Small packing shops still stack cartons by hand at the end of a filling line. They need a compact four-axis palletizing robot arm with its stand, a vacuum gripper and a short infeed conveyor. A machinery maker will sell it from a catalogue, 150 a year. Price comes first: this is a cheap machine for its class, and moderate speed will do. The buyer's own fitter sets it up with a pallet truck and hand tools, and must be able to change worn parts.

Cartons arrive from a feeding line, not quite square and up to 100 mm away from the conveyor's guide side. They must be picked from a known place and stay level all the way. When the stop is pressed, the arm must hold still and keep its carton. It must then be possible to free one axis at a time, to release a trapped person. The shop is indoors and dry, with card dust in the air. A separate control cabinet is supplied.

| Target or limit | Value |
|---|---|
| Payload at the tool flange, gripper included | 20 kg |
| Cartons | 260 x 360 x 165 mm, up to 8 kg |
| Pallet height | 120 mm |
| Tool axis from the robot's turning axis, at every layer | 800 to 1300 mm |
| Top of the finished load | 1400 mm above the floor |
| Turning range of the arm | at least 270 degrees |
| Turning range of the tool | at least 180 degrees each way |
| Output | 6 cartons a minute |
| Duty | 16 hours a day, 8 years |
| Tool flange | ISO 9409-1-100-6-M8 |
| Conveyor's carrying height, to suit the feeding line | 530 mm |
| Supply | 220 V, at most 5 kW; air at 6 bar |
| Stand on the floor | within 600 x 600 mm |
| Whole cell | at most 400 kg |

The designer's answer:

### What the pallet asks of the arm

The first layer's carton tops lie at 120 + 165 = 285 mm. Tool drive and gripper put the cup lips 272 mm under the wrist's pivot, so the wrist must come down to 557 mm. To set down the top layer it must clear a neighbouring carton, at about 1850 mm. I put the shoulder near the middle of that, at 1169 mm.

The lower arm stops at level. With arms of 760 and 840 mm the wrist then reaches 760 + √(840² − 612²) = 1335 mm out at the first layer, and the tool axis, 115 mm further, 1450 mm. Two 700 mm arms would give 1155 mm, which misses the far cartons.

### Keeping drives off the moving arm

| Choice | Alternative | Why it loses |
|---|---|---|
| Forearm driven by crank and push rod from the turret | Drive at the elbow | 22.9 kg of motor and reducer at 760 mm adds 171 N m to the shoulder, a quarter of its rating |
| Wrist held level by rods | Fifth drive at the wrist | 3.1 kg more at the arm's end, with another brake and cable, for an angle that never changes |
| Welded plate links | Cast links | Each link needs its own pattern, which 150 a year pays back slowly |

The two shoulder drives face each other in the turret's cheeks. The near one turns the lower arm and the far one the crank. A levelling rod, a triangle at the elbow and an upper rod form two more parallelograms up to the wrist.

### What each axis needs and gets

I estimate 18 kg for the forearm, 11 for the wrist, 20 for the lower arm, and 8 for rods and triangle at the elbow. Full speed comes after 0.5 s.

| Axis | Needed | Drive, rated / peak |
|---|---|---|
| Waist | 115 kg m² x 4.2 rad/s² = 480 N m, in the ramps only | 400 / 1000 N m |
| Lower arm, level | (57 kg x 0.76 m + 20 kg x 0.38 m) x 9.81 = 500 N m to hold, 130 to ramp | 690 / 1900 N m |
| Forearm, level | (31 kg x 0.84 m + 18 kg x 0.3 m) x 9.81 = 310 N m to hold, 100 to ramp | 690 / 1900 N m |
| Tool | 20 kg x (0.2 m)² x 8.7 rad/s² = 7 N m | 40 / 100 N m |

Each large axis has its own 1.5 kW servo, all of one type, and a 121:1 cycloidal reducer. Such a motor could give 21.5 x 121 = 2600 N m, so the cabinet must limit it to the peaks above. At 120 degrees/s the motor turns at 2420 of its 3000 rpm. The tool has a 400 W servo and a 50:1 strain wave unit.

A tension spring helps the lower arm. When that arm is level it gives 2.5 N/mm x 220 mm x 0.17 m = 94 N m. The drive holds without it.

### Folding limits and the push rod

The crank's throw is 170 mm. As the arms open or fold, the push rod's lever shrinks, so the controller holds the angle between them within 35 to 150 degrees. At 150 degrees the drive's peak puts 1900 / (0.17 x sin 150°) = 22.4 kN into the rod. Its 25.4 mm square tube, 3 mm thick, has 239 mm² left at the vent hole: 94 MPa. The two eye bearings are rated for 44 and 62 kN static.

The lower arm is a box, 96 mm deep with 7.94 mm sides. The same peak gives 78 MPa in the sides alone. Its end opens into a fork round the forearm, which turns there on taper roller bearings, 40 x 68 x 19.

### Stops that meet steel

At the shoulder, polyurethane buffers are squeezed along their axes. At 115 mm radius the peak torque is 16.5 kN, or 8.4 MPa on a 50 mm pad. Two more in the fork guard the folding limits.

The waist stops on a sleeved 30 mm pin under the turret, which meets a post on the pedestal. The peak of 1000 N m gives 6.8 kN at 82 mm from the pin's root: 213 MPa in S355. A full-speed crash bends the pin, which one screw releases.

### Squaring cartons between the rollers

Fixed fingers would keep the next carton out until they were back at the far rail. A comb therefore rises through the roller gaps, pushes the carton against the chain guard's skirt, and sinks again. The rollers stand at 80.8 mm pitch, set by closed 28-link chain loops, so a 260 mm carton always lies on three. Fingers 32 mm wide leave 8.4 mm to each roller. Their faces start 479 mm from the skirt, so a 360 mm carton may lie 119 mm off it.

### Gripping

Three bought vacuum bars carry 36 bellows cups of 38 mm. One bar's twelve cups at half a bar of vacuum hold 680 N; an 8 kg carton weighs 78 N.

### Materials and processes

| Pieces | Material | Process | What it asks |
|---|---|---|---|
| Stand, pedestal | S235; stop post S355 | Saw, laser, weld; seat turned | 3 mm of stock on the seat |
| Turret | S235 | Laser, weld, bore | Hub and both reducer seats cut after welding |
| Arms, wrist, triangle | S235 | Laser, weld, bore; lower arm's sides bent | Pivot bores cut in line after welding |
| Crank plate | S355 | Laser, weld, mill | Flat plate, skimmed 0.5 mm |
| Rods | S235 | Saw, laser or plasma, weld | Eyes finished loose, held in a jig |
| Shafts, pins, spacers | C45; waist stop pin S355 | Turn; journals ground | Plain steps |
| Motor flanges, tool adapter | 6061-T6 | Turn, drill | A flange's two pilots in one chucking |
| Gripper frame | 6061-T6; slot profiles 6063-T6 | Saw or laser, drill | Straight stock and flat plates |
| Conveyor frame | S235 | Saw, laser, bend, weld | Rails bent as plain channels |
| Guards, tray, comb | S235 sheet | Laser, bend | Open bends |

Motors, reducers, bearings, rollers, cylinders and vacuum bars are bought.

### Leads, air and the stop

Fixed leads come up between the stand's legs to a plate under the pedestal, which holds two connectors, a gland and the air inlet. One conduit bows round the waist to a junction box behind the turret, and a thinner one follows the rods to the wrist. The gripper's tube and lead hang in a free loop that winds up as the tool turns.

Every axis has a brake. The shoulder's holds 12 x 121 = 1450 N m. A stop closes the brakes and vents the aligner, while the gripper's valve stays fed. The cabinet's hold-to-run keys have their own brake supply, so one axis can be freed once the arm is slung.

### Building and servicing it

At the works the stand is bolted down first, then the pedestal goes on and the waist drive is lowered in. Turret, shoulder reducers, crank and lower arm follow, then forearm, triangle, levelling rod, push rod, wrist, upper rod, spring and gripper. At the buyer's the stand is anchored before the jacking frame comes off. A 6 mm pin set across each axis zeroes its encoder. With the yoke unpinned, the tool motor lifts out and the gripper stays on. The upper rod's thread levels the tool.

### Check against the brief

| Target | Verdict |
|---|---|
| 20 kg payload | Met by the drives; waist bearings to be tested |
| 8 kg cartons | Met: 9 kg left beside an estimated 11 kg gripper |
| 800 to 1300 mm at every layer | Met: 698 to 1450 mm at the first, the tightest |
| 1400 mm load | Met: about 1600 mm at 1300 mm out, with a carton's height to clear |
| Turning ranges | Met by the axes: 320 degrees; tool 360 each way; their moving leads to be tested |
| 6 a minute | To be tested; swings 2.5 s, lifts 4.4 s and gripping 1 s suggest 7 |
| Level cartons, 100 mm offset | Level met by the parallel rods, 760 and 840 mm between pivots like the arms; offset met up to 4 degrees askew, as a 360 mm carton then has 19 mm to spare; more skew leaves the comb no room to rise, so its start must move back if the buyer's line needs it. The place along the rollers hangs on the carton sensor's stopping them, which is to be tested |
| Hold at a stop, free one axis | Hold met: 1450 N m against 500; the cups' 680 N keeps a 78 N carton at rest, but a stop from full speed has to be tried; release to be tested, as the arm must be slung first. A small hand hoist on a wheeled stand is supplied for that, and its reach is to be tried in every pose |
| 8 years, card dust | Missed at the fork, whose welds aren't sure to last without stress relief; the rest to be tested |
| Flange, 530 mm rollers | Met: six M8 on a 100 mm circle; roller tops at 514 + 16 = 530 mm |
| 220 V, 5 kW, 6 bar | 220 V and 6 bar met by the bought parts' ratings; 5 kW not shown: all motors at their rated 4.99 kW would pass it, as losses come on top, so the cabinet must be set to slow the axes and hold the whole draw to 5 kW; the output is to be tested at that limit |
| Stand 600 x 600 mm | Met: 500 x 500 mm |
| Set up with pallet truck and hand tools | Missed: a hoist must lift the robot, by eyes in the turret's four M12 threads. It must instead come assembled in a bolt-on frame with screw jacks, rolled in by pallet truck and lowered by spanner; the frame's width against tipping has to be worked out |
| Worn parts changed by the fitter | To be tested |
| 400 kg | Not shown: 358 kg, estimated, without the wheeled hoist, which stands apart as a tool. The deeper fork and the control cabinet aren't in that sum, and 42 kg is left for them; both masses have to be worked out |
| Low price | Not costed; parts and work must be priced for 150 a year before release |

Weak spots:
- **Waist bearings:** with three axes ramping together I estimate 1530 N m of tilt against 1666 allowed. That limit, and the cycloidal reducers' output hole patterns, must be confirmed with the supplier.
- **Fork welds:** their life is near its limit and depends on stress relief after welding. A crack could drop the arm on someone, so the fork must be made deeper at its front until the welds outlast the 8 years without that relief. Thicker prongs won't fit, with 2 mm to the forearm and 3 mm to the triangle; the depth has to be worked out, and its weight adds to the waist's tilt.
- **Moving leads:** the waist conduit needs 510 mm of free radius, and the gripper's loop may sag toward the cup lips as the tool turns. Both are to be tried on the first machine.

The model doesn't have two of the needed changes yet: it lacks the jacking frame, and still has the shallower fork. The wheeled hand hoist isn't modelled either.

design.py (build123d, millimetres) builds the pieces and their assembly, and ends with product, the parts list, where each made piece names the folder of its shop programs. Its other words: bodies: what moves as one, the first standing still; joins: how the copies of a body hold; joints: a tree, each at 0 in the pose drawn; stops: copies that meet at the end of a range; loops: pins that close a linkage; couples: gears, screws, belts and cables; springs: their two ends; cables: drawn only; order: each copy with the way it comes from, and how far; show: about six seconds of the product at work; stands: false if it is held, hung or bolted down; mounted: what a wall, door or bench holds; yearly: how many are made in a year; spec: the ratings, loads, sizes and flows of such a product; drives: what moves each axis; tools: tool points with their payload; unit: two parts of one bought reducer or screw. Part 1 of 6:

FILE: design.py
"""Four-axis palletizing robot for 20 kg, with its stand, vacuum gripper and infeed conveyor.

The arm lies in the XZ plane. In a link's own frame u runs along the link, n across it,
and w toward the viewer. Stand, pedestal, conveyor and pallet lie in the cell's frame.
"""

from collections import namedtuple
from math import acos, atan2, cos, degrees, hypot, radians, sin, tan

from build123d import *


# ---------------------------------------------------------------- stock and fits
T2, T3, T4, T5, T6, T8, T10, T13, T16, T19, T32, T38 = 1.9, 3.04, 3.42, 4.76, 6.35, 7.94, 9.53, 12.7, 15.88, 19.05, 31.75, 38.1
TUBE_WALL = 3
PITCH = {3: 0.5, 4: 0.7, 5: 0.8, 6: 1, 8: 1.25, 10: 1.5, 12: 1.75}
CLEAR = {3: 3.4, 4: 4.5, 5: 5.5, 6: 6.6, 8: 9, 10: 11, 12: 13.5}
PILOT_PLAY, LARGE_PILOT_PLAY = 0.04, 0.14  # off every spigot, and off the large ones that go into a weldment
SLIP_PLAY = 0.02  # off shafts that are pushed through their bearings
SEAT_GRIP = 0.03  # off the bores that outer rings and dowels are pressed into
LIGHT_GRIP = 0.01  # for thin rings and in aluminium, where shoulders hold the piece as well
SUNK_HEAD = 2.24  # a countersunk head, in thread diameters
WELD_PLAY = 0.4  # in a cut hole that takes a hub
LEAD_IN = 0.5
SKIM = 0.5  # milled off a flat plate after welding, where the bores are then cut square to that face
SEAT_STOCK, HUB_STOCK = 3, 2  # left until after welding: on the faces and pilots of the large drives' seats, and a side in the pivots' bores
WELD_BEVEL = 5  # on a hub that ends flush with its plate, to take the weld
VENT_D = 5

# ---------------------------------------------------------------- linkage
LOWER_ARM, LOWER_ANGLE = 760, 66
FOREARM, FORE_ANGLE = 840, -40
TAIL = 170  # also the crank's throw
REAR_LEVER = (-180, 139)  # turret lug from the shoulder, and the triangle's rear corner from the elbow
FRONT_LEVER = (122, 116)  # the triangle's front corner from the elbow, and the yoke's pin from the wrist
TOOL_OUT = 115
CELL_TURN = 5
LOWER_LIMITS = (0, 125)  # directions of the lower arm, from level
FORE_LIMITS = (-100, 15)  # directions of the forearm
FOLD_LIMITS = (35, 150)  # the angle between the arms that the controller allows
WAIST_LIMITS = (-185, 135)
OVERRUN = 2  # from a software limit to its buffer
BUFFER_D, BUFFER_L, BUFFER_THREAD, BUFFER_STUD = 50, 20, 10, 9  # each end stop of the arms squeezes one such buffer along its axis
ZERO_PIN, ZERO_SLOT = 6, 8  # a setting pin goes across each axis, and the encoder is zeroed there; at the large axes one of its two holes is a radial slot
ZERO_WAIST, ZERO_LOWER, ZERO_FORE = -25, 90, 10  # where those holes line up; the tool's line up at 0

# ---------------------------------------------------------------- stand and pedestal
FLOOR_PLATE, FLOOR_HOLE = 500, 180
ANCHOR_PITCH, ANCHOR_HOLE = 220, 18  # eight M16 floor anchors
STAND_LEG, STAND_LEG_L, STAND_LEG_PITCH = 63.5, 400, 280
STAND_GUSSET = (60, 90)
STAND_TOP = 360
FOOT, FOOT_HOLE = 340, 190  # with the connector plate off, the waist motor comes out through that hole
FOOT_SCREWS = [(a * x, b * y) for x, y in ((148, 45), (45, 148)) for a in (1, -1) for b in (1, -1)]
COLUMN, COLUMN_L, COLUMN_R = 241.3, 321, 16
COLUMN_GUSSET, COLUMN_GUSSET_PITCH = (42, 60), 170
COLUMN_TOP, COLUMN_BORE = 254, 170
COLUMN_PILOT, COLUMN_PILOT_L = COLUMN_BORE + 2 * SEAT_STOCK, 8  # takes the waist adapter's spigot
PLUG_NOTCH, PLUG_NOTCH_R, PLUG_NOTCH_ANGLE = 44, 122, 45  # lets the waist motor's plugs pass
STOP_POST, STOP_POST_STEP, STOP_POST_R, STOP_POST_ANGLE = (30, 99), (8, 8), 130, 225
WAIST_ZERO_R, WAIST_ZERO_DEPTH = 141, 20
STAND_Z = T16 + STAND_LEG_L + T16
COLUMN_Z = STAND_Z + T19
ADAPTER_Z = COLUMN_Z + COLUMN_L + T19 - SEAT_STOCK

# The connector plate under the pedestal's foot, where every fixed lead comes up between the stand's legs, and all on it
SOCKET_PLATE, SOCKET_PLATE_R, SOCKET_PLATE_GAP, SOCKET_PLATE_SCREWS = 204, 40, 2, (156, 156)
POWER_Y, SIGNAL_Y, SOCKET_CUT, SOCKET_HOLES, SOCKET_LEVERS = 35, -35, (86, 35), (103, 32), (146, 57)  # two heavy-duty connectors, size 16B
LEAD_GLAND_AT, LEAD_GLAND_THREAD = (-16, -81), 20  # for the conveyor's leads
EARTH_AT, EARTH_WASHER_T, EARTH_LUG = (-16, 76), 0.6, (0.8, 10, 9)  # the lug's thickness, its tongue and its barrel
AIR_AT, AIR_THREAD = (18, -81), 12

# The service panel on the pedestal's back, and all on it
PANEL, PANEL_WINDOW, PANEL_WINDOW_R = (170, 264), (132, 226), 10
PANEL_SCREWS = [(x, y) for x in (-76, 76) for y in (-122, 0, 122)]
WAIST_CONDUIT, WAIST_CONDUIT_BORE = 42.5, 36.5  # NW 36
SPOUT_Y, SPOUT_HOLE, SPOUT_FLANGE, SPOUT_SCREWS = -76, 44, (78, 58, 6), (64, 44)  # the elbow that this conduit starts from
SPOUT_D, SPOUT_R, SPOUT_ANGLE, SPOUT_CLAMP = 50, 50, 45, 38
BOARD, BOARD_HOLES, BOARD_T, BOARD_Y, STANDOFF_L = (112, 68), (103, 59), 1.6, 23, 10
CELL_AT, CELL_PEG, CELL_PEG_D = (17, 0), (23.24, -6), 2.64  # the AA holder and its two pegs
FEED_PLUG, RELAY_PLUG, RELEASE_PLUG, PLUG_TOP = (-36, -26), (-10, -26), (-49, 14), 12
BRAKE_PLUGS = [(36, -26), (-36, 26), (-22, 26), (-8, 26)]
CELL_PLUGS = [(20, -26), (12, 26), (24, 26), (36, 26)]

# ---------------------------------------------------------------- drives
Servo = namedtuple("Servo", "frame corner flange circle screw pilot pilot_l shaft shaft_l key key_l body length gap stack brake cap cap_l neck socket plug_l seal front rear")
BIG_SERVO = Servo(130, 165, 14, 145, 8, 110, 6, 22, 55, 6, 32, 128, 190, 71, 80, 36, 62, 35, 52, 22, 40, 40, (25, 52, 15), (20, 47, 14))  # bearings 6205 and 6204
SMALL_SERVO = Servo(60, 80, 8, 70, 5, 50, 3, 14, 30, 5, 16, 58, 104, 30, 40, 20, 50, 23, 27, 15, 24, 28, (17, 35, 10), (12, 28, 8))  # bearings 6003 and 6001
Reducer = namedtuple("Reducer", "outside flange body body_l spigot circle screws carrier face output bearing")
WAIST_REDUCER = Reducer(190, 52, 190, 0, 160, 175, 16, 140, 57, 110, (134, 160, 10))
ARM_REDUCER = Reducer(222, 18, 190, 53, 190, 204, 12, 160, 77, 120, (152, 180, 13))
RATIO, TOOL_RATIO = 121, 50
BEARING_WALL, DISC_GAP = 2, 1  # behind a motor's rear bearing, and beside the lobed discs
SPIGOT_L, OUTPUT_PILOT, OUTPUT_SCREWS, OUTPUT_GRIP, SEAL_WASHER_T = 5, 60, 8, 44.5, 1.5
DOWEL, DOWEL_L, DOWEL_OUT, DOWEL_R = 8, 16, 5, 44
GEAR_SLEEVE, GEAR_FROM, GEAR_PINION, GEAR_TO = 34, 9, 20, 76  # input gear, from the motor's face
CORD, CORD_GROOVE = 2, (1.6, 2.7)  # O-rings, and their groove's depth and width
ADAPTER_FLANGE, ADAPTER_FLANGE_T, ADAPTER_D, ADAPTER_H, ADAPTER_SPIGOT_L = 246, 10, 200, 44, 6
ADAPTER_CIRCLE, ADAPTER_SCREWS = 226, 8
GREASE_Z, GREASE_ANGLE = 22, 90  # grease goes in under the waist reducer
GREASE_VENT_R, GREASE_PASSAGE = 21, 2.5  # and air comes out on top of its output, from under the lip seal
WAIST_Z = ADAPTER_Z + ADAPTER_H

# ---------------------------------------------------------------- turret
TURRET_HUB, TURRET_HUB_T = 156, 14
TURRET_BASE = (290, 330)
TURRET_SPIGOT, RING_SPIGOT = 76, 222  # they locate the hub in the base and each ring in its cheek
TURRET_TONGUE = (216, 16)  # on the base's far edge, round the stop pin
CHEEK_R, CHEEK_H, CHEEK_OUT = 131, 250, 118
CHEEK_IN = CHEEK_OUT - T16
WINDOW, WINDOW_AT = (42, 46), (56, -193)
RING_D, RING_T, RING_SEAT = 256, 30, 13
RIB_X, RIB_FOOT, RIB_TOP, LONG_RIB, SHORT_RIB = 99, 42, 12, 156, 119
WALL_X, WALL_H = 117, 145
PAD, PAD_X, PAD_Z, PAD_W = (98, 44), -14, 132, 118
LUG_R = 24
FLANGE_D, FLANGE_T, FLANGE_SINK, FLANGE_SINK_D = 240, 28, 13, 14.5
JACK_ANGLES = (60, 120)  # two M6 jacking holes in each motor flange
FLANGE_PORTS = [(-82, 0), (0, 82)]  # grease goes in at the first, and air out at the second
MOTOR_THREAD_L = 13  # blind, so that no grease passes the O-ring
CASE_SCREWS, CASE_SINK = 4, (11, 6.5)  # M6 screws that hold a shoulder reducer while its flange is off
Stop = namedtuple("Stop", "angle r ws")  # where a pair of buffers stands round the shoulder, and each one's w
ARM_STOP, CRANK_STOP = Stop(270, 115, (51, 51)), Stop(243, 122, (-54, -74))
STOP_FOOT, STRIKER = (99, 190), 50  # a stop block's foot, from the shoulder, and the square plate that meets a buffer
SHOULDER_ZERO = (136, 208)  # the setting pin's hole in both cheeks, by radius and angle
# The waist's stop is a sleeved pin under the turret, which meets the post. It bears the drive's peak torque unharmed. A crash at full speed, load
# and reach bends it by some 15 mm at 20 to 30 kN, which post, socket and reducer bear; the pin is then changed
STOP_PIN, STOP_PIN_R, STOP_PIN_OUT, STOP_PIN_IN, STOP_PIN_PLAY, STOP_PIN_FOOT = 30, 155, 106, 40, 0.1, (36, 4)
STOP_SLEEVE, STOP_SOCKET_WALL = (60, 29, 40), 10  # the sleeve's bore is stretched by 3 %
EYE_BOLT, EYE_BOLT_PITCH = 12, (256, 296)  # threads for four lifting eyes
EARTH_BLOCK, EARTH_BLOCK_AT, EARTH_BLOCK_PITCH = (22, 18, 10), (56, -156), 12
# The junction box behind the turret
BOX, BOX_WALL, BOX_LID, BOX_AT, BOX_SCREWS, BOX_LID_SCREWS = (240, 120, 116), 4, 4, (25, -198), (256, 50), (226, 106)
BOX_PLATE, BOX_PLATE_HOLE = (276, 126), 46
BOX_THROUGH, BOX_FAR_GLAND = (30, 88), (-32, 46)  # along the box and out from its back: the two conduits, in front of the terminals, and the far motor's gland
TERMINALS, TERMINAL, TERMINAL_ENDS, BOX_TERMINALS_AT = 26, (5.2, 68, 55), 16, (32, 4)  # double-deck, 2.5 mm2: 52 ways for 50 cores and shields
GLAND_THREAD, GLAND_L, ARM_GLAND_THREAD, WAIST_GLAND_THREAD, WAIST_GLAND_L = 32, 30, 25, 50, 40
MOTOR_LEADS = [(10, (-4.5, 0)), (6, (5, 3.8)), (4, (0.2, -7.6)), (5, (6, -3.4))]  # power, encoder, earth and brake, as they lie in their gland
BOX_TERMINALS = (TERMINALS * TERMINAL[0] + TERMINAL_ENDS, *TERMINAL[1:])
BOX_PLATE_W = TURRET_BASE[1] / 2 + TURRET_TONGUE[1]
TURRET_Z = WAIST_Z + WAIST_REDUCER.face + TURRET_HUB_T
SHOULDER_Z = TURRET_Z + T16 + CHEEK_H
SEAT_W = CHEEK_OUT + RING_SEAT
FLANGE_W = SEAT_W + ARM_REDUCER.flange
OUTPUT_W = FLANGE_W - ARM_REDUCER.face

# ---------------------------------------------------------------- lower arm and crank
ARM_HALF, ARM_W, ARM_ROOT_R, ARM_NECK = 48, 45, 88, 150
FLARE_FROM, FLARE_TO, FLARE_R, FORK_W = 500, 545, 10, 60
ARM_WEB_N, ARM_WEB_FROM, ARM_WEB_TO = 44, -68, 540
FRONT_WEB_NOTCH = (84, 20)  # the front web runs on into the fork as far as the shelf's neck, and ends in a notch so wide and deep
ARM_CAP_U = (-64, 485)
DOUBLER_TO, DOUBLER_INSET, DOUBLER_VENT_U = 214, 3, 175
ARM_HUB, ARM_SPIGOT = 156, 136
FORK_BUSH, FORK_IN, FORK_OUT, FORK_NOSE = 60, 52, 66, 2
SHELF_NECK, SHELF_TONGUE, SHUT_U = 585, 86, 140  # the fold's two stops in the fork; the second meets the forearm that far from the elbow
CRANK_R, CRANK_END_R, CRANK_SEAT, CRANK_NOTCH = 80, 34, 166, 88
CRANK_BOSS, CRANK_SPIGOT, CRANK_PIN_SEAT, CRANK_COLLAR = 56, 40, 28, (32, 6.5)
BOSS_SUNK, PIN_GRIP = 4, 0.04  # a boss's spigot ends so far inside its plate, for the weld; on what is pressed in

# ---------------------------------------------------------------- forearm and triangle
FORE_W = 50
FORE_IN = FORE_W - T5
TAIL_END = (-190, -2, 49)
RIDGE, RIDGE_FROM, RIDGE_TO, NOSE_R = 84, -55, 110, 40
WEB_INSET, TOP_AT, BOTTOM_FROM, WEB_TO, BULKHEAD_PITCH = 3, (-140, 56), -20, 824, 28
ELBOW_BEARING, TRIANGLE_BEARING, WRIST_BEARING = (40, 68, 19), (40, 62, 12), (30, 55, 17)
HOUSING_D, HOUSING_W = 84, 51
SEAL_T, ELBOW_SPACER, WRIST_SPACER = 5, 48, 38  # the seals run on those diameters
SHIM = 0.5  # behind each cup; a pack is picked in steps of 0.05, to preload the taper bearings
BACKING_T, CUP_SHOULDER = 5, 3.25  # a ring between shims and circlip keeps the circlip's lugs from the bearing's cage; its length and its wall
SPACER_WALL, SPACER_FLANGE_T, SPACER_PLAY = 3, 10, 0.6  # a flange holds each inner spacer central until the shaft comes
END_PLAY = 0.5  # under the head or cap on a pivot's sliding side
NOSE_HUB, NOSE_HUB_W = 68, 55
TRIANGLE_HUB, TRIANGLE_HUB_W, TRIANGLE_W = 76, 21, 63  # it turns behind the fork's far prong
TRIANGLE_CORNERS, TRIANGLE_HOLE, TRIANGLE_TOP = (50, 16, 24), (72, 86, 24), 128
TRIANGLE_POCKET, TRIANGLE_POCKET_R, TRIANGLE_POCKET_DEPTH = [(54, 36), (99, 103), (-10, 103)], 8, 5
TRIANGLE_BOSS, TRIANGLE_SPIGOT = 28, 20
TAIL_DOUBLER, TAIL_BOSS, TAIL_SPIGOT, TAIL_BOSS_W, TAIL_SEAT_L = 60, 44, 36, 58, 16
ELBOW_CAP, ELBOW_CAP_T, WRIST_CAP, WRIST_CAP_T = 68, 8, 41, 7
CAP_RECESS, SPRING_POST = 2, 24

# ---------------------------------------------------------------- rods
PIN_D, PIN_COLLAR, PIN_HEAD, PIN_HEAD_T, PIN_NUT_T, PIN_NUT_PILOT, PIN_SHORT = 20, 26, 30, 5, 7, 3, 1
SPANNER_HOLE, SPANNER_PITCH, SPANNER_DEPTH = 4, 21, 3.5  # in the pin nuts, for a face spanner
CRANK_BEARING, PUSH_BEARING, LEVEL_BEARING, YOKE_BEARING = (25, 47, 30), (25, 52, 23), (20, 42, 12), (12, 24, 6)
PUSH_RACE = 45  # the sphere that the push bearing's rollers run in
TAIL_PIN, TAIL_HEAD, TAIL_PIN_SINK, CRANK_CAP_T = 30, (36, 4), (14, 30.5), 6
Circlip = namedtuple("Circlip", "thick width groove lug")  # DIN 472: s, m, d2 and a
CIRCLIP = {42: Circlip(1.75, 1.85, 44.5, 5.9), 47: Circlip(1.75, 1.85, 49.5, 6.4), 52: Circlip(2, 2.15, 55, 6.7), 55: Circlip(2, 2.15, 58, 6.8), 62: Circlip(2, 2.15, 65, 7.3), 68: Circlip(2.5, 2.65, 71, 7.8)}
ROD, ROD_R = 25.4, 5
PUSH_W, PUSH_EYE_R, PUSH_EYE_L, PUSH_LIP_D, CRANK_LIP_D = -17, 36, 75, 46, 42
LEVEL_EYE_R, LEVEL_EYE_L, LEVEL_LIP_D = 27, 50, 37
UPPER_ROD, UPPER_FROM, UPPER_TO = 22.225, 36, 708
UPPER_W = -20  # the rod runs over the forearm, on the triangle's boss
INSERT_L, INSERT_HEAD = 30, 8
ROD_END_D, ROD_END_BALL, ROD_END_L, ROD_END_THREAD_L = 32, 16, 54, 33
YOKE_W, YOKE_L, YOKE_END, YOKE_DEPTH, YOKE_T, YOKE_R = 54, 100, 18, 38.1, 9.525, 12
YOKE_HOLE, YOKE_SLEEVE = 12.5, 15.875
YOKE_BORE, YOKE_FLANGE = YOKE_BEARING[1] - LIGHT_GRIP, (26.5, 1.5)  # the flanges of the two bearings hold the yoke between them
YOKE_CAP, YOKE_CAP_T = 24, 5
YOKE_CAP_SEAT, YOKE_CAP_BORE_L = 16, 7  # each cap slides through its cheek onto a bearing's inner ring
FAR_CAP, FAR_CAP_PITCH = 40, 30  # two screws hold the far one to its cheek
SPRING_D, SPRING_WIRE, SPRING_CONE, SPRING_W, SPRING_Z = 36, 5, (26, 62), 112, 175
SPRING_EYE, SPRING_BALL = (28, 10.5), (19, 14)  # ISO 12240-4 series K, bore 10
SPRING_SCREW_HOLE, SPRING_FREE = 10.5, 560
ANCHOR_BASE, ANCHOR_NECK, ANCHOR_SCREW_PITCH = (60, 12), (26, 45), 43
STRAP_W, STRAP_T, CONDUIT = 9, 1.5, 22
LEAD_TIE_W, LEAD_TIE_BITE, TIED_LEADS = 4.8, 0.3, {8: 0, 4: 6}  # the gripper's tube and lead, by diameter, and their places in the tie
LOOP_WRAP = 13  # a spiral wrap binds the two along their loop, so that the stiffer tube carries the lead
LEVEL_STRAPS, UPPER_STRAPS = (80, 268, 513), ((130, 90), (430, 35), (680, 25))  # the upper ones with their turn about the rod

# ---------------------------------------------------------------- wrist
WRIST_IN, WRIST_R, WRIST_TOP_R = 57, 36, 23
WRIST_FLOOR_Z, WRIST_FLOOR_FROM, WRIST_FRONT, WRIST_KNEE = -47, 56, 172, (162, 78)
WRIST_WALL_H, WRIST_TAB, WRIST_TAB_Z = 90, (38, 30), -5
WAVE_FLANGE, WAVE_FLANGE_T, WAVE_CIRCLE, WAVE_SCREWS, WAVE_BODY, WAVE_L = 107, 10, 96, 10, 86, 38
WAVE_D, WAVE_SPIGOT, WAVE_SPIGOT_L, WAVE_SPLINE_L, WAVE_ROLLER, WAVE_RACE = 61, 67, 3, 22, 5, 72  # size 25
FACE_CORD, FACE_GROOVE = 1.5, (4.2, 1.15)  # the O-rings round the pilots of tool motor and reducer
TOOL_D, TOOL_CIRCLE, TOOL_SCREWS, TOOL_PILOT, TOOL_L = 62, 42, 8, 20, 41  # the output of a size 25 strain wave unit
TOOL_ZERO = (57.5, 45)  # the setting pin's hole, by radius and angle
WAVE_START = TOOL_ZERO[1] - 180 / WAVE_SCREWS
MOTOR_PLATE, MOTOR_PLATE_T, MOTOR_PLATE_Z, MOTOR_PLATE_SCREWS = 87, 12, 10, (30, 72)  # the tool motor lifts out on it, with its wave generator
TOOL_MOTOR_Z = MOTOR_PLATE_Z + MOTOR_PLATE_T  # over the reducer's seat
WAVE_Z = WRIST_FLOOR_Z + SKIM
TOOL_Z = WAVE_Z - TOOL_L

# ---------------------------------------------------------------- gripper
ADAPTER_TOOL, ADAPTER_TOOL_TOP, ADAPTER_TOOL_H, ADAPTER_TOOL_SINK = 125, 112, 22, (14, 14)
ADAPTER_TOOL_CIRCLE, ADAPTER_TOOL_SCREWS, ADAPTER_TOOL_RECESS, TOOL_DOWEL = 100, 6, (63, 6), 8  # ISO 9409-1-100-6-M8
TOOL_DOWEL_L, TOOL_DOWEL_SEAT, CENTRING_RING = 20, TOOL_DOWEL + LIGHT_GRIP, (50, 11.8)
GRIP_PLATE, GRIP_PLATE_SCREW_Y = (220, 130), 45
PROFILE, PROFILE_L, PROFILE_X, PROFILE_PORT = 40, 290, 90, 14.5
PROFILE_CORE, PROFILE_PORT_D = 6.8, 4.2
PROFILE_SLOT = [(4.1, 20), (4.1, 16), (9, 16), (9, 11.5), (4, 6.5)]  # slot 8
GRIP_RAIL, GRIP_L = 28.575, 417
EAR_TOP, EAR_FOOT, EAR_UP, STRIP_TOP, STRIP_BOTTOM = 50, 98, 24, -14, -33
BAR, BAR_L, BAR_CAP, BAR_X, BAR_SCREW_PITCH = (100, 41), 288, 6, (-148, -12, 166), 60
CAP_SCREWS = [(-41, -7), (41, -7)]
CUP_D, CUP_H, CUP_THREAD, CUP_PITCH, CUP_GRID = 38, 40, 13.16, (38.5, 78), (3, 4)  # G1/4 stems
VALVE, VALVE_Y, VALVE_SCREW_PITCH = (34, 42, 30), -106, 56
SILENCER_ELBOW, SILENCER, SILENCER_ANGLE = (10, 18), (12, 38), 60  # diameters and lengths, and the elbow's turn downward
PLATE_Z = TOOL_Z - ADAPTER_TOOL_H - T13
PROFILE_Z = PLATE_Z - PROFILE / 2
RAIL_Y = (PROFILE_L - GRIP_RAIL) / 2
BAR_Z = PLATE_Z - PROFILE - GRIP_RAIL

# ---------------------------------------------------------------- conveyor, pallet and cartons
CONVEYOR_AT, CONVEYOR_L, CONVEYOR_IN = (11, -1178), 935, 282
RAIL_Z, IDLE_RAIL_H, DRIVE_RAIL_H, RAIL_FLANGE = 462, 68, 84, 35
ROLLERS, ROLLER_D, ROLLER_L, ROLLER_FROM, ROLLER_Z, AXLE_D = 12, 32, 500, 11, 514, 12
SPROCKET_D, SPROCKET_T, SPROCKET_HUB, CHAIN_X = 26, 5, 20, (247, 266)  # the motor chain runs on the inner row
CHAIN_PITCH, CHAIN_H, CHAIN_W = 9.525, 8.2, 13.5  # ISO 606 06B-1: its pitch, and its sizes over plates and pins
SPROCKET_TEETH, CHAIN_LINKS, CHAIN_PLAY = 11, 28, 0.2  # a loop from roller to roller has no take-up, so it sets their pitch
ROLLER_PITCH = round((CHAIN_LINKS - SPROCKET_TEETH) / 2 * CHAIN_PITCH - CHAIN_PLAY, 1)
GUARD_X, GUARD_SKIRT, GUARD_SLOT, GUARD_SCREWS, GUARD_SCREW_IN, GUARD_HOLE = 234, 60, 24, (-430, -185, 185, 430), 18, 6
LEG, LEG_R, LEG_Y, LEG_Z, LOW_TIE_Z = 34.925, 5, (-425, 395), 68, 153
LEG_PLATE, LEG_SCREW_OUT, LEG_SCREW_PITCH = (42, 74), 7, 56
HANGER_Y, HANGER_Z, MID_TIE_AT = (-345, 230), (275, 490), (170, 300)
GEARMOTOR_AT, GEARMOTOR_X, GEARHEAD, GEARHEAD_HOLES = (313, 370), 215, 90, 74
ALIGNER_AT, ALIGNER_W, ALIGNER_ROD_PITCH, ALIGNER_END, ALIGNER_SCREW_PITCH = (-252, 400), 170, 124, 20, 70
CARRIAGE, CARRIAGE_X, CARRIAGE_HOLES, PUSHER_H, CARRIAGE_NIPPLE = (110, 36), 86, (64, 72), 42, 8
# A guided cylinder hangs behind the carriage, on a flap of the tray, and raises a comb through the gaps between the rollers
TRAY_FLAP, TRAY_FLAP_Y, LIFT_X, LIFT_Z = (60, 76, 5), 94, 14, 14  # the flap's width, drop and corner radius; its face and the cylinder's top, from the carriage's middle
LIFT_BODY, LIFT_BORE, LIFT_STROKE, LIFT_PISTON_T, LIFT_ROD, LIFT_GUIDE, LIFT_GUIDE_PITCH = (93, 42, 77.5), 25, 40, 13.5, 10, 16, 64
LIFT_PLATE, LIFT_PLATE_GAP, LIFT_PLATE_HOLES = (91, 38, 9), 7, (78, 26)
LIFT_HOLES, LIFT_HOLES_DOWN, LIFT_THREAD_L = (34, 44), 39, 12
LIFT_DOWEL, LIFT_DOWEL_IN, LIFT_DOWEL_HOLE = (4, 10), 6, 4.4
LIFT_PORTS_AT, LIFT_FITTING = [(-30, -11.5), (-30, -67.5)], (10, 14)
COMB_X, COMB_FLANGE, COMB_FOOT, COMB_BACK, COMB_R = -49, 26, (110, 60), 24, 5  # its outer face, from the carriage's middle
FINGERS, FINGER_W, FINGER_SUNK = 3, 32, 5  # lowered, the tips lie so far under the rollers' tops
LIFT_TUBE, TUBE_TIES_X = 4, (-205, -75)  # the cylinder's two tubes are tied along the middle cross tube
REGULATOR_Z, REGULATOR_SCREWS = 285, (-48, 48)
AIR_VALVE_AT, EYE_SCREW_PITCH, MOUNT_PAD = (-270, 325), 44, (114, 20)
CHAIN_TAKE_UP, FRAME_EARTH_AT = 6, (-70, -40)  # the gear motor's slots, and the earth point beside it
COVER_HALF, COVER_END, COVER_TOP, COVER_GAP, COVER_POST, COVER_POST_L = 29, 85, 483, 1, 72, 40  # round the motor chain
HANGER_X = CONVEYOR_IN - T6
ROLLER_Y = [(k - (ROLLERS - 1) / 2) * ROLLER_PITCH for k in range(ROLLERS)]
PALLET, PALLET_DECK, PALLET_AT = (930, 860, 120), 40, (1068, 15)
CARTON, CARTON_HELD = (260, 360, 165), (96, 22)
CARTON_Z = BAR_Z - BAR[1] - CUP_H - CARTON[2]


def polar(r, angle):
    return r * cos(radians(angle)), r * sin(radians(angle))


def plus(a, b):
    return a[0] + b[0], a[1] + b[1]


def turned(point, angle):
    return plus(polar(point[0], angle), polar(point[1], angle + 90))


SHOULDER_AT = (0, SHOULDER_Z)
ELBOW_AT = plus(SHOULDER_AT, polar(LOWER_ARM, LOWER_ANGLE))
WRIST_AT = plus(ELBOW_AT, polar(FOREARM, FORE_ANGLE))
SPRING_AT = (0, SHOULDER_Z + SPRING_Z)
SPRING_L = hypot(ELBOW_AT[0], ELBOW_AT[1] - SPRING_AT[1])
CRANK_LIMITS = tuple(180 + a for a in FORE_LIMITS)
STRIKER_FACE = T19 / 2 + BUFFER_L  # from a stop block's middle
STOP_PIN_AT = polar(STOP_PIN_R, CELL_TURN + STOP_POST_ANGLE - 180 - sum(WAIST_LIMITS) / 2)  # its sleeve meets the post 1.5 degrees past either limit
WAIST_SLOT = (WAIST_ZERO_R, CELL_TURN + STOP_POST_ANGLE - ZERO_WAIST)  # by radius and angle
ARM_SLOT, CRANK_SLOT = ((SHOULDER_ZERO[0], SHOULDER_ZERO[1] - zero) for zero in (ZERO_LOWER, 180 + ZERO_FORE))
SHELF_BUFFER = plus((LOWER_ARM, -PUSH_EYE_R - BUFFER_L), polar(TAIL, FOLD_LIMITS[1] + OVERRUN))  # under the push rod's upper eye
PUSH_LIP = (T32 - PUSH_BEARING[2]) / 2
PUSH_NEAR, PUSH_FAR = (PUSH_W + s * PUSH_BEARING[2] / 2 for s in (1, -1))
CRANK_LIP = (T38 - CRANK_BEARING[2]) / 2
CRANK_W = -OUTPUT_W - SKIM
CRANK_BOSS_L = PUSH_W - CRANK_BEARING[2] / 2 - CRANK_COLLAR[1] - CRANK_W - T19
LEVEL_W = -(CHEEK_IN + TRIANGLE_W + T16) / 2  # midway between the far cheek and the triangle
LEVEL_COLLAR = CHEEK_IN + LEVEL_W - LEVEL_BEARING[2] / 2
LEVEL_LIP = (T19 - LEVEL_BEARING[2]) / 2
LEVEL_GRIP = T16 + LEVEL_COLLAR + LEVEL_BEARING[2]
TRIANGLE_MIDDLE = FORK_OUT + FORK_NOSE + TRIANGLE_HUB_W
ELBOW_SEAT = HOUSING_W - SEAL_T - ELBOW_BEARING[2]
WRIST_SEAT = NOSE_HUB_W - SEAL_T - WRIST_BEARING[2]
ELBOW_BACKING, WRIST_BACKING = (seat - SHIM - BACKING_T for seat in (ELBOW_SEAT, WRIST_SEAT))
TRIANGLE_SEAT = TRIANGLE_HUB_W - TRIANGLE_BEARING[2]
WRIST_OUT = WRIST_IN + T8
YOKE_OUT = YOKE_W + YOKE_FLANGE[1]
YOKE_SEAT = YOKE_OUT - YOKE_BEARING[2]
FAR_CAP_L = WRIST_OUT + YOKE_CAP_T - YOKE_OUT
YOKE_CAP_L = FAR_CAP_L + END_PLAY
TOP_SLOPE = degrees(atan2(NOSE_R - WEB_INSET - TOP_AT[1], FOREARM - TOP_AT[0]))
BOTTOM_SLOPE = degrees(atan2(TAIL_END[2] - TAIL_END[1] - NOSE_R, FOREARM - TAIL_END[0]))
BOTTOM_AT = (BOTTOM_FROM, WEB_INSET - NOSE_R - (FOREARM - BOTTOM_FROM) * tan(radians(BOTTOM_SLOPE)))
BULKHEAD_L = 2 * (NOSE_R - WEB_INSET - T4) - WELD_PLAY + (FOREARM - SHUT_U - BULKHEAD_PITCH / 2 - T4) * (tan(radians(BOTTOM_SLOPE)) - tan(radians(TOP_SLOPE)))
MOTOR_CHAIN = (GEARMOTOR_AT[0] - ROLLER_Y[-1], GEARMOTOR_AT[1] - ROLLER_Z)
MOTOR_CHAIN_ANGLE = degrees(atan2(MOTOR_CHAIN[1], MOTOR_CHAIN[0]))
LEG_SCREW_Z = HANGER_X + LEG / 2 + LEG_SCREW_OUT - CONVEYOR_IN  # from a rail's web
COVER_ANGLE = MOTOR_CHAIN_ANGLE + 180
EYE_PAD_Y = MID_TIE_AT[0] + LEG / 2 + T8
EYE_LENS = (ROLLER_Y[8] + ROLLER_Y[9]) / 2 - EYE_PAD_Y  # from the sensor's pad to the middle of a gap between rollers
COMB_AT = (COMB_X, (ROLLER_Y[3] + ROLLER_Y[4]) / 2 - ALIGNER_AT[0])  # its middle finger stands in the middle of a gap between rollers
LIFT_Y, LIFT_TOP = TRAY_FLAP_Y + T3 + LIFT_BODY[1] / 2, LIFT_PLATE_GAP + LIFT_PLATE[2]
COMB_L, COMB_H = (FINGERS - 1) * ROLLER_PITCH + FINGER_W, ROLLER_Z + ROLLER_D / 2 - FINGER_SUNK - ALIGNER_AT[1] - LIFT_Z - LIFT_TOP
UP = (Align.CENTER, Align.CENTER, Align.MIN)
DOWN = (Align.CENTER, Align.CENTER, Align.MAX)


# ================================================================ sketches and features
def outline(*corners):
    """The face inside the tangents round circles (x, y, r), taken anticlockwise; r = 0 is a sharp corner, r < 0 a hollow one."""
    lines = []
    for (x0, y0, r0), (x1, y1, r1) in zip(corners, corners[1:] + corners[:1]):
        out = atan2(y1 - y0, x1 - x0) - acos((r0 - r1) / hypot(x1 - x0, y1 - y0))
        lines.append((Vector(x0 + r0 * cos(out), y0 + r0 * sin(out)), Vector(x1 + r1 * cos(out), y1 + r1 * sin(out))))
    edges = []
    for (a, b), (c, _) in zip(lines, lines[1:] + lines[:1]):
        edges.append(Edge.make_line(a, b))
        if (c - b).length > 1e-4:
            edges.append(Edge.make_tangent_arc(b, b - a, c))
    return Face(Wire(edges))


def half_section(points):
    """The face inside points (diameter, z), in the XZ plane, to revolve about Z."""
    return Face(Wire.make_polygon([(d / 2, 0, z) for d, z in points]))


def steps(outside, inside=(), edge=LEAD_IN):
    """The half section of a stepped round piece: (diameter, from, to) along z, outside and inside, with its outer corners broken."""
    inside = inside or [(0, outside[0][1], outside[-1][2])]
    rim = [Vector(d / 2, z) for d, *ends in outside for z in ends] + [Vector(d / 2, z) for d, *ends in inside for z in ends][::-1]
    points = []
    for before, here, after in zip(rim[-1:] + rim, rim, rim[1:] + rim[:1]):
        back, on = before - here, after - here
        if edge and here.X and on.cross(back).Z > 0 and min(back.length, on.length) > 3.2 * edge:
            points += [here + back.normalized() * edge, here + on.normalized() * edge]
        else:
            points.append(here)
    return half_section([(2 * p.X, p.Y) for p in points])


def tight(d):
    return round(d - SEAT_GRIP, 2)


def with_grooves(bore, start, end, grooves):
    """A bearing seat's steps, with a circlip's groove from each of the places given."""
    clip = CIRCLIP[bore]
    marks = [start, *(z for at in grooves for z in (at, at + clip.width)), end]
    return [(clip.groove if k % 2 else tight(bore), a, b) for k, (a, b) in enumerate(zip(marks, marks[1:]))]


def box_section(w, h, wall, r):
    return Face(outline(*corners_of(w, h, r)).outer_wire(), [outline(*corners_of(w - 2 * wall, h - 2 * wall, r - wall)).outer_wire()])


def corners_of(w, h, r):
    return [(a * (w / 2 - r), b * (h / 2 - r), r) for a, b in ((1, -1), (1, 1), (-1, 1), (-1, -1))]


def ring(d, count, start=0, z=0):
    return [Pos(*polar(d / 2, start + 360 * k / count), z) for k in range(count)]


def four(dx, dy, z=0):
    return [Pos(a * dx / 2, b * dy / 2, z) for a in (-1, 1) for b in (-1, 1)]


def at(points, z=0):
    return [Pos(x, y, z) for x, y in points]


def beside(point, pitch):
    return [plus(point, (s * pitch / 2, 0)) for s in (-1, 1)]


def drilled(places, d, depth):
    """Holes from each place along its -z."""
    with Locations(*places):
        Cylinder(d / 2, depth, align=DOWN, mode=Mode.SUBTRACT)


def blind(places, d, depth):
    """Holes that end in the drill's point."""
    drilled(places, d, depth)
    with Locations(*(place * Pos(0, 0, -depth) for place in places)):
        Cone(0, d / 2, 0.3 * d, align=DOWN, mode=Mode.SUBTRACT)


def tapped(places, d, depth):
    """Blind threads from each place along its -z, with the core hole three pitches deeper."""
    drilled(places, d, depth)
    drilled(places, round(d - PITCH[d] + 0.01, 1), depth + 3 * PITCH[d])


def lead_in(places, d):
    """The chamfer at a bore's mouth."""
    with Locations(*places):
        Cone(d / 2, d / 2 + LEAD_IN, LEAD_IN, align=DOWN, mode=Mode.SUBTRACT)


def setting_slot(r, angle, t):
    """The setting pin's radial slot, through a plate that lies on z = 0."""
    with BuildSketch(mode=Mode.PRIVATE) as slot:
        with PolarLocations(r, 1, angle):
            SlotOverall(ZERO_SLOT, ZERO_PIN)
    extrude(slot.sketch, t, mode=Mode.SUBTRACT)


def countersunk(places, screw):
    with Locations(*places):
        Cone(0, SUNK_HEAD * screw / 2, SUNK_HEAD * screw / 2, align=DOWN, mode=Mode.SUBTRACT)


FLIP = Rot(180, 0, 0)


def under(places):
    return [place * FLIP for place in places]


# ================================================================ stand and pedestal
def make_floor_plate():
    with BuildPart() as p:
        with BuildSketch():
            RectangleRounded(FLOOR_PLATE, FLOOR_PLATE, 20)
            Circle(FLOOR_HOLE / 2, mode=Mode.SUBTRACT)
            with GridLocations(ANCHOR_PITCH, ANCHOR_PITCH, 3, 3):
                Circle(ANCHOR_HOLE / 2, mode=Mode.SUBTRACT)
            with GridLocations(STAND_LEG_PITCH, STAND_LEG_PITCH, 2, 2):  # vents for the legs
                Circle(ANCHOR_HOLE / 2, mode=Mode.SUBTRACT)
        extrude(amount=T16)
    return p.part


def make_stand_leg():
    with BuildPart() as p:
        extrude(box_section(STAND_LEG, STAND_LEG, T5, 2 * T5), STAND_LEG_L)
    return p.part


def gusset(out, up, top, t):
    """A rib that stands in the corner of +x and +y, with that corner cut away for the weld."""
    with BuildPart() as p:
        with BuildSketch():
            Polygon((8, 0), (out, 0), (out, 6), (top, up), (0, up), (0, 8), align=None)
        extrude(amount=t)
    return p.part


def make_stand_gusset():
    return gusset(*STAND_GUSSET, 8, T10)


def make_stand_top():
    window = SOCKET_PLATE + 2 * SOCKET_PLATE_GAP
    with BuildPart() as p:
        with BuildSketch():
            RectangleRounded(STAND_TOP, STAND_TOP, 10)
            RectangleRounded(window, window, SOCKET_PLATE_R + SOCKET_PLATE_GAP, mode=Mode.SUBTRACT)
        extrude(amount=T16)
        drilled(at(FOOT_SCREWS, T16), 12, T16)
    return p.part


def make_pedestal_foot():
    with BuildPart() as p:
        with BuildSketch():
            RectangleRounded(FOOT, FOOT, 12)
            Circle(FOOT_HOLE / 2, mode=Mode.SUBTRACT)
        extrude(amount=T19)
        drilled(at(FOOT_SCREWS, T19), CLEAR[12], T19)
        drilled(four(*SOCKET_PLATE_SCREWS, T19), 5, T19)
    return p.part


def make_pedestal_tube():
    back = Plane((0, COLUMN / 2, COLUMN_L / 2), x_dir=(-1, 0, 0), z_dir=(0, 1, 0))
    with BuildPart() as p:
        extrude(box_section(COLUMN, COLUMN, T8, COLUMN_R), COLUMN_L)
        with BuildSketch(back):  # service window
            RectangleRounded(*PANEL_WINDOW, PANEL_WINDOW_R)
        extrude(amount=-T8, mode=Mode.SUBTRACT)
        drilled([back.location * s for s in at(PANEL_SCREWS)], 5, T8)
    return p.part


def make_pedestal_gusset():
    return gusset(*COLUMN_GUSSET, 6, T10)


def pedestal_top_sketch():
    with BuildSketch() as s:
        RectangleRounded(COLUMN_TOP, COLUMN_TOP, 12)
        Circle(COLUMN_BORE / 2, mode=Mode.SUBTRACT)
        with PolarLocations(PLUG_NOTCH_R / 2, 1, PLUG_NOTCH_ANGLE):
            RectangleRounded(PLUG_NOTCH_R, PLUG_NOTCH, 8, mode=Mode.SUBTRACT)
        with PolarLocations(STOP_POST_R + STOP_POST[0], 1, STOP_POST_ANGLE):
            Rectangle(2 * STOP_POST[0], T38 + WELD_PLAY, mode=Mode.SUBTRACT)
        fillet(s.vertices().sort_by_distance(polar(COLUMN_TOP, STOP_POST_ANGLE))[:2], 2)
    return s.sketch


def make_pedestal_top():
    """The stop post is let into one corner, down to the tube."""
    with BuildPart() as p:
        extrude(pedestal_top_sketch(), T19)
        drilled([Pos(0, 0, T19)], ADAPTER_FLANGE + 2, SEAT_STOCK)
        drilled([Pos(0, 0, T19 - SEAT_STOCK)], COLUMN_PILOT, COLUMN_PILOT_L)
        lead_in([Pos(0, 0, T19 - SEAT_STOCK)], COLUMN_PILOT)
        drilled(ring(ADAPTER_CIRCLE, ADAPTER_SCREWS, 22.5, T19), 10, T19)
    return p.part


def make_stop_post():
    """It stands along y, and x points away from the waist; the setting pin goes into its top."""
    (w, h), (step_w, step_h) = STOP_POST, STOP_POST_STEP
    with BuildPart() as p:
        with BuildSketch():
            Polygon((0, 0), (w, 0), (w, h - step_h), (w - step_w, h - step_h), (w - step_w, h), (0, h), align=None)
        extrude(amount=T38)
        blind([Pos(WAIST_ZERO_R - STOP_POST_R, h, T38 / 2) * Rot(-90, 0, 0)], ZERO_PIN, WAIST_ZERO_DEPTH)
    return p.part


def make_connector_plate():
    with BuildPart() as p:
        with BuildSketch():
            RectangleRounded(SOCKET_PLATE, SOCKET_PLATE, SOCKET_PLATE_R)
            with Locations((0, POWER_Y), (0, SIGNAL_Y)):
                RectangleRounded(*SOCKET_CUT, 3, mode=Mode.SUBTRACT)
            with GridLocations(*SOCKET_PLATE_SCREWS, 2, 2):
                Circle(CLEAR[5] / 2, mode=Mode.SUBTRACT)
        extrude(amount=T5)
        drilled([Pos(0, y) * s for y in (POWER_Y, SIGNAL_Y) for s in four(*SOCKET_HOLES, T5)], 4, T5)
        drilled(at([LEAD_GLAND_AT], T5), LEAD_GLAND_THREAD, T5)
        drilled(at([AIR_AT], T5), AIR_THREAD, T5)
        drilled(at([EARTH_AT], T5), 5, T5)
    return p.part

def make_service_panel():
    with BuildPart() as p:
        with BuildSketch():
            RectangleRounded(*PANEL, 8)
            with Locations((0, SPOUT_Y)):
                Circle(SPOUT_HOLE / 2, mode=Mode.SUBTRACT)
            with Locations(*PANEL_SCREWS):
                Circle(CLEAR[5] / 2, mode=Mode.SUBTRACT)
        extrude(amount=T5)
        drilled([Pos(0, SPOUT_Y) * s for s in four(*SPOUT_SCREWS, T5)], 5, T5)
        drilled([Pos(0, BOARD_Y) * s for s in four(*BOARD_HOLES, T5)], 3, T5)
    return p.part


def make_brake_and_battery_board():
    """Takes each brake's 24 V through its own relay in the cabinet, quenches its coil, feeds the release keys, and backs up the four encoders."""
    with BuildPart() as p:
        with BuildSketch():
            Rectangle(*BOARD)
            with GridLocations(*BOARD_HOLES, 2, 2):
                Circle(1.6, mode=Mode.SUBTRACT)
            with Locations(*[plus(CELL_AT, (s * CELL_PEG[0], s * CELL_PEG[1])) for s in (-1, 1)]):
                Circle(CELL_PEG_D / 2, mode=Mode.SUBTRACT)
        extrude(amount=BOARD_T)
    return p.part


def radial(r, angle, z):
    """A place on a round face, its z pointing outward."""
    return Rot(0, 0, angle) * Pos(r, 0, z) * Rot(0, 90, 0)


GREASE_PORT = radial(ADAPTER_D / 2, GREASE_ANGLE + 180 / WAIST_REDUCER.screws, GREASE_Z)


def make_waist_adapter():
    """Carries the waist reducer above and its motor below; its bore is the grease room."""
    recess = ADAPTER_H - SPIGOT_L - 1
    outside = [(COLUMN_PILOT - LARGE_PILOT_PLAY, -ADAPTER_SPIGOT_L, 0), (ADAPTER_FLANGE, 0, ADAPTER_FLANGE_T), (ADAPTER_D, ADAPTER_FLANGE_T, ADAPTER_H)]
    with BuildPart() as p:
        revolve(steps(outside, [(BIG_SERVO.pilot, -ADAPTER_SPIGOT_L, recess), (WAIST_REDUCER.spigot, recess, ADAPTER_H)]))
        drilled(ring(ADAPTER_CIRCLE, ADAPTER_SCREWS, 22.5, ADAPTER_FLANGE_T), CLEAR[10], ADAPTER_FLANGE_T)
        tapped(ring(WAIST_REDUCER.circle, WAIST_REDUCER.screws, 0, ADAPTER_H), 8, 16)
        tapped(under(ring(BIG_SERVO.circle, 4, PLUG_NOTCH_ANGLE + 45, -ADAPTER_SPIGOT_L)), BIG_SERVO.screw, MOTOR_THREAD_L)
        drilled([GREASE_PORT], 6, 9)
        drilled([GREASE_PORT], 5, (ADAPTER_D - BIG_SERVO.pilot) / 2 + 1)
    return p.part


# ================================================================ turret
def output_disc(d, t, spigot, spigot_l, circle, hole):
    """A hub that a reducer's output takes at z = 0, by its pilot, a dowel and a ring of screws; its spigot lies in the plate that it is welded to."""
    back = t + spigot_l
    with BuildPart() as p:
        revolve(steps([(d, 0, t), (spigot, t, back)]))
        drilled([Pos(0, 0, back)], OUTPUT_PILOT, back)
        lead_in([FLIP], OUTPUT_PILOT)
        drilled(ring(circle, OUTPUT_SCREWS, 22.5, back), hole, back)
        drilled([Pos(DOWEL_R, 0, back)], DOWEL, back)
    return p.part


def make_turret_hub():
    return output_disc(TURRET_HUB, TURRET_HUB_T, TURRET_SPIGOT, T16 - BOSS_SUNK, WAIST_REDUCER.output, CLEAR[10])


def make_turret_base():
    with BuildPart() as p:
        with BuildSketch():
            RectangleRounded(*TURRET_BASE, 10)
            Rectangle(TURRET_TONGUE[0], BOX_PLATE_W, align=(Align.CENTER, Align.MIN))
            Circle((TURRET_SPIGOT + WELD_PLAY) / 2, mode=Mode.SUBTRACT)
        extrude(amount=T16)
        drilled(ring(WAIST_REDUCER.output, OUTPUT_SCREWS, 22.5, T16), CLEAR[10], T16)
        drilled(four(*EYE_BOLT_PITCH, T16), EYE_BOLT, T16)
        drilled(at([STOP_PIN_AT], T16), STOP_PIN, T16)
        setting_slot(*WAIST_SLOT, T16)
    return p.part


def make_stop_socket():
    """Welded on the base, in the corner of the far cheek and its short rib; a screw draws the stop pin up against its floor."""
    (x, y), out = STOP_PIN_AT, STOP_PIN / 2 + STOP_SOCKET_WALL
    with BuildPart() as p:
        with BuildSketch():
            with Locations((out, out)):
                Rectangle(x + out - T13 / 2, y + out - CHEEK_OUT, align=Align.MAX)
        extrude(amount=T32)
        drilled([FLIP], STOP_PIN, STOP_PIN_IN - T16)
        drilled([FLIP], CLEAR[8], T32)
    return p.part


def make_stop_pin():
    """It leaves the turret's base at z = 0, and has no step or groove where it bends; the sleeve stands on its foot."""
    foot, foot_t = STOP_PIN_FOOT
    with BuildPart() as p:
        revolve(steps([(foot, -STOP_PIN_OUT, foot_t - STOP_PIN_OUT), (STOP_PIN - STOP_PIN_PLAY, foot_t - STOP_PIN_OUT, STOP_PIN_IN)], edge=1))
        tapped([Pos(0, 0, STOP_PIN_IN)], 8, 16)
    return p.part


def stop_block(stop):
    """It stands along y on a cheek's inner face, with a buffer on each side; x points away from the shoulder."""
    outs, half = sorted({CHEEK_IN - abs(w) for w in stop.ws}), BUFFER_D / 2
    with BuildPart() as p:
        with BuildSketch():
            Polygon((STOP_FOOT[0], 0), (STOP_FOOT[1], 0), (stop.r + half, outs[-1] + half), (stop.r - half + 2, outs[-1] + half), align=None)
        extrude(amount=T19)
        drilled(at([(stop.r, out) for out in outs], T19), BUFFER_THREAD, T19)
    return p.part


def make_arm_stop_block():
    return stop_block(ARM_STOP)


def make_crank_stop_block():
    return stop_block(CRANK_STOP)


BOX_PLATE_Z = BOX_PLATE[1] / 2 - CHEEK_H - T16  # its middle, from the shoulder


def make_box_plate():
    """Welded on the turret's far edge, it carries the junction box."""
    with BuildPart() as p:
        with BuildSketch():
            RectangleRounded(*BOX_PLATE, 4)
            with Locations((-WINDOW_AT[0] - BOX_AT[0], WINDOW_AT[1] - BOX_PLATE_Z)):
                Circle(BOX_PLATE_HOLE / 2, mode=Mode.SUBTRACT)
        extrude(amount=T6)
        drilled([Pos(0, BOX_AT[1] - BOX_PLATE_Z) * s for s in four(*BOX_SCREWS, T6)], 5, T6)
    return p.part


def cheek_sketch(crown):
    with BuildSketch() as s:
        Circle(CHEEK_R)
        Rectangle(2 * CHEEK_R, CHEEK_H, align=(Align.CENTER, Align.MAX))
        add(crown)
        Circle((RING_SPIGOT + WELD_PLAY) / 2, mode=Mode.SUBTRACT)
        with Locations(WINDOW_AT):
            RectangleRounded(*WINDOW, 8, mode=Mode.SUBTRACT)
    return s.sketch


def make_near_cheek():
    """Its crown carries the spring's pad."""
    left, right = PAD_X - PAD[0] / 2 + 6, PAD_X + PAD[0] / 2 - 6
    crown = outline((left, 0, 0), (right, 0, 0), (right, PAD_Z, 0), (left, PAD_Z, 0))
    with BuildPart() as p:
        extrude(cheek_sketch(crown), T16)
        drilled(at([polar(*SHOULDER_ZERO)], T16), ZERO_PIN, T16)
        drilled(at(beside(EARTH_BLOCK_AT, EARTH_BLOCK_PITCH), T16), 4, T16)
    return p.part


def make_far_cheek():
    """Its crown is the lug that the levelling rod stands on."""
    with BuildPart() as p:
        extrude(cheek_sketch(outline((0, 0, 100), (*REAR_LEVER, LUG_R))), T16)
        drilled(at([REAR_LEVER], T16), PIN_D, T16)
        drilled(at([polar(*SHOULDER_ZERO)], T16), ZERO_PIN, T16)
    return p.part


def make_cheek_ring():
    """The seat of a shoulder reducer; its spigot goes through the cheek, and is welded flush inside."""
    with BuildPart() as p:
        revolve(half_section([(0, -T16), (RING_SPIGOT - 2 * WELD_BEVEL, -T16), (RING_SPIGOT, WELD_BEVEL - T16), (RING_SPIGOT, 0), (RING_D - 2 * WELD_BEVEL, 0), (RING_D, WELD_BEVEL),
                              (RING_D, RING_T - LEAD_IN), (RING_D - 2 * LEAD_IN, RING_T), (0, RING_T)]))
        drilled([Pos(0, 0, RING_T)], ARM_REDUCER.outside + 2, RING_T - RING_SEAT)
        drilled([Pos(0, 0, RING_SEAT)], ARM_REDUCER.body, RING_SEAT + T16)
        lead_in([Pos(0, 0, RING_SEAT)], ARM_REDUCER.body)
        tapped(ring(ARM_REDUCER.circle, ARM_REDUCER.screws, 15, RING_SEAT), 8, 15)
        tapped(ring(ARM_REDUCER.circle, CASE_SCREWS, 0, RING_SEAT), 6, 11)
    return p.part


def make_long_rib():
    return gusset(RIB_FOOT, LONG_RIB, RIB_TOP, T13)


def make_short_rib():
    return gusset(RIB_FOOT, SHORT_RIB, RIB_TOP, T13)


def strip(length, width, t):
    """A plain plate from x = 0, centred in y."""
    with BuildPart() as p:
        with BuildSketch():
            Rectangle(length, width, align=(Align.MIN, Align.CENTER))
        extrude(amount=t)
    return p.part


def make_turret_wall():
    return strip(WALL_H, 2 * CHEEK_IN, T10)


def make_spring_pad():
    with BuildPart() as p:
        with BuildSketch():
            RectangleRounded(*PAD, 3)
        extrude(amount=T13)
        drilled(at([(s * ANCHOR_SCREW_PITCH / 2 - PAD_X, PAD_W - SPRING_W - (SPRING_BALL[1] + T19) / 2) for s in (-1, 1)], T13), 8, T13)
    return p.part


def make_motor_flange():
    """Closes a shoulder reducer's grease room and carries its motor."""
    screws = ring(ARM_REDUCER.circle, ARM_REDUCER.screws, 15, FLANGE_T)
    with BuildPart() as p:
        revolve(steps([(FLANGE_D, 0, FLANGE_T)], [(ARM_REDUCER.spigot, 0, SPIGOT_L + 1), (BIG_SERVO.pilot, SPIGOT_L + 1, FLANGE_T)]))
        drilled(screws, CLEAR[8], FLANGE_T)
        drilled(screws, FLANGE_SINK_D, FLANGE_SINK)
        tapped(ring(BIG_SERVO.circle, 4, 45, FLANGE_T), BIG_SERVO.screw, MOTOR_THREAD_L)
        drilled(at([polar(ARM_REDUCER.circle / 2, a) for a in JACK_ANGLES], FLANGE_T), 6, FLANGE_T)
        drilled(at(FLANGE_PORTS, FLANGE_T), 6, FLANGE_T)
    return p.part


def make_spring_anchor():
    with BuildPart() as p:
        with BuildSketch():
            Rectangle(*ANCHOR_BASE, align=(Align.CENTER, Align.MIN))
            Rectangle(*ANCHOR_NECK, align=(Align.CENTER, Align.MIN))
        extrude(amount=T19)
        drilled([Pos(0, SPRING_Z - PAD_Z - T13, T19)], 10, T19)
        drilled([Pos(s * ANCHOR_SCREW_PITCH / 2, 0, T19 / 2) * Rot(90, 0, 0) for s in (-1, 1)], CLEAR[8], ANCHOR_BASE[1])
    return p.part


def sleeve(d, bore, length, edge=LEAD_IN):
    with BuildPart() as p:
        revolve(steps([(d, 0, length)], [(bore, 0, length)], edge))
    return p.part
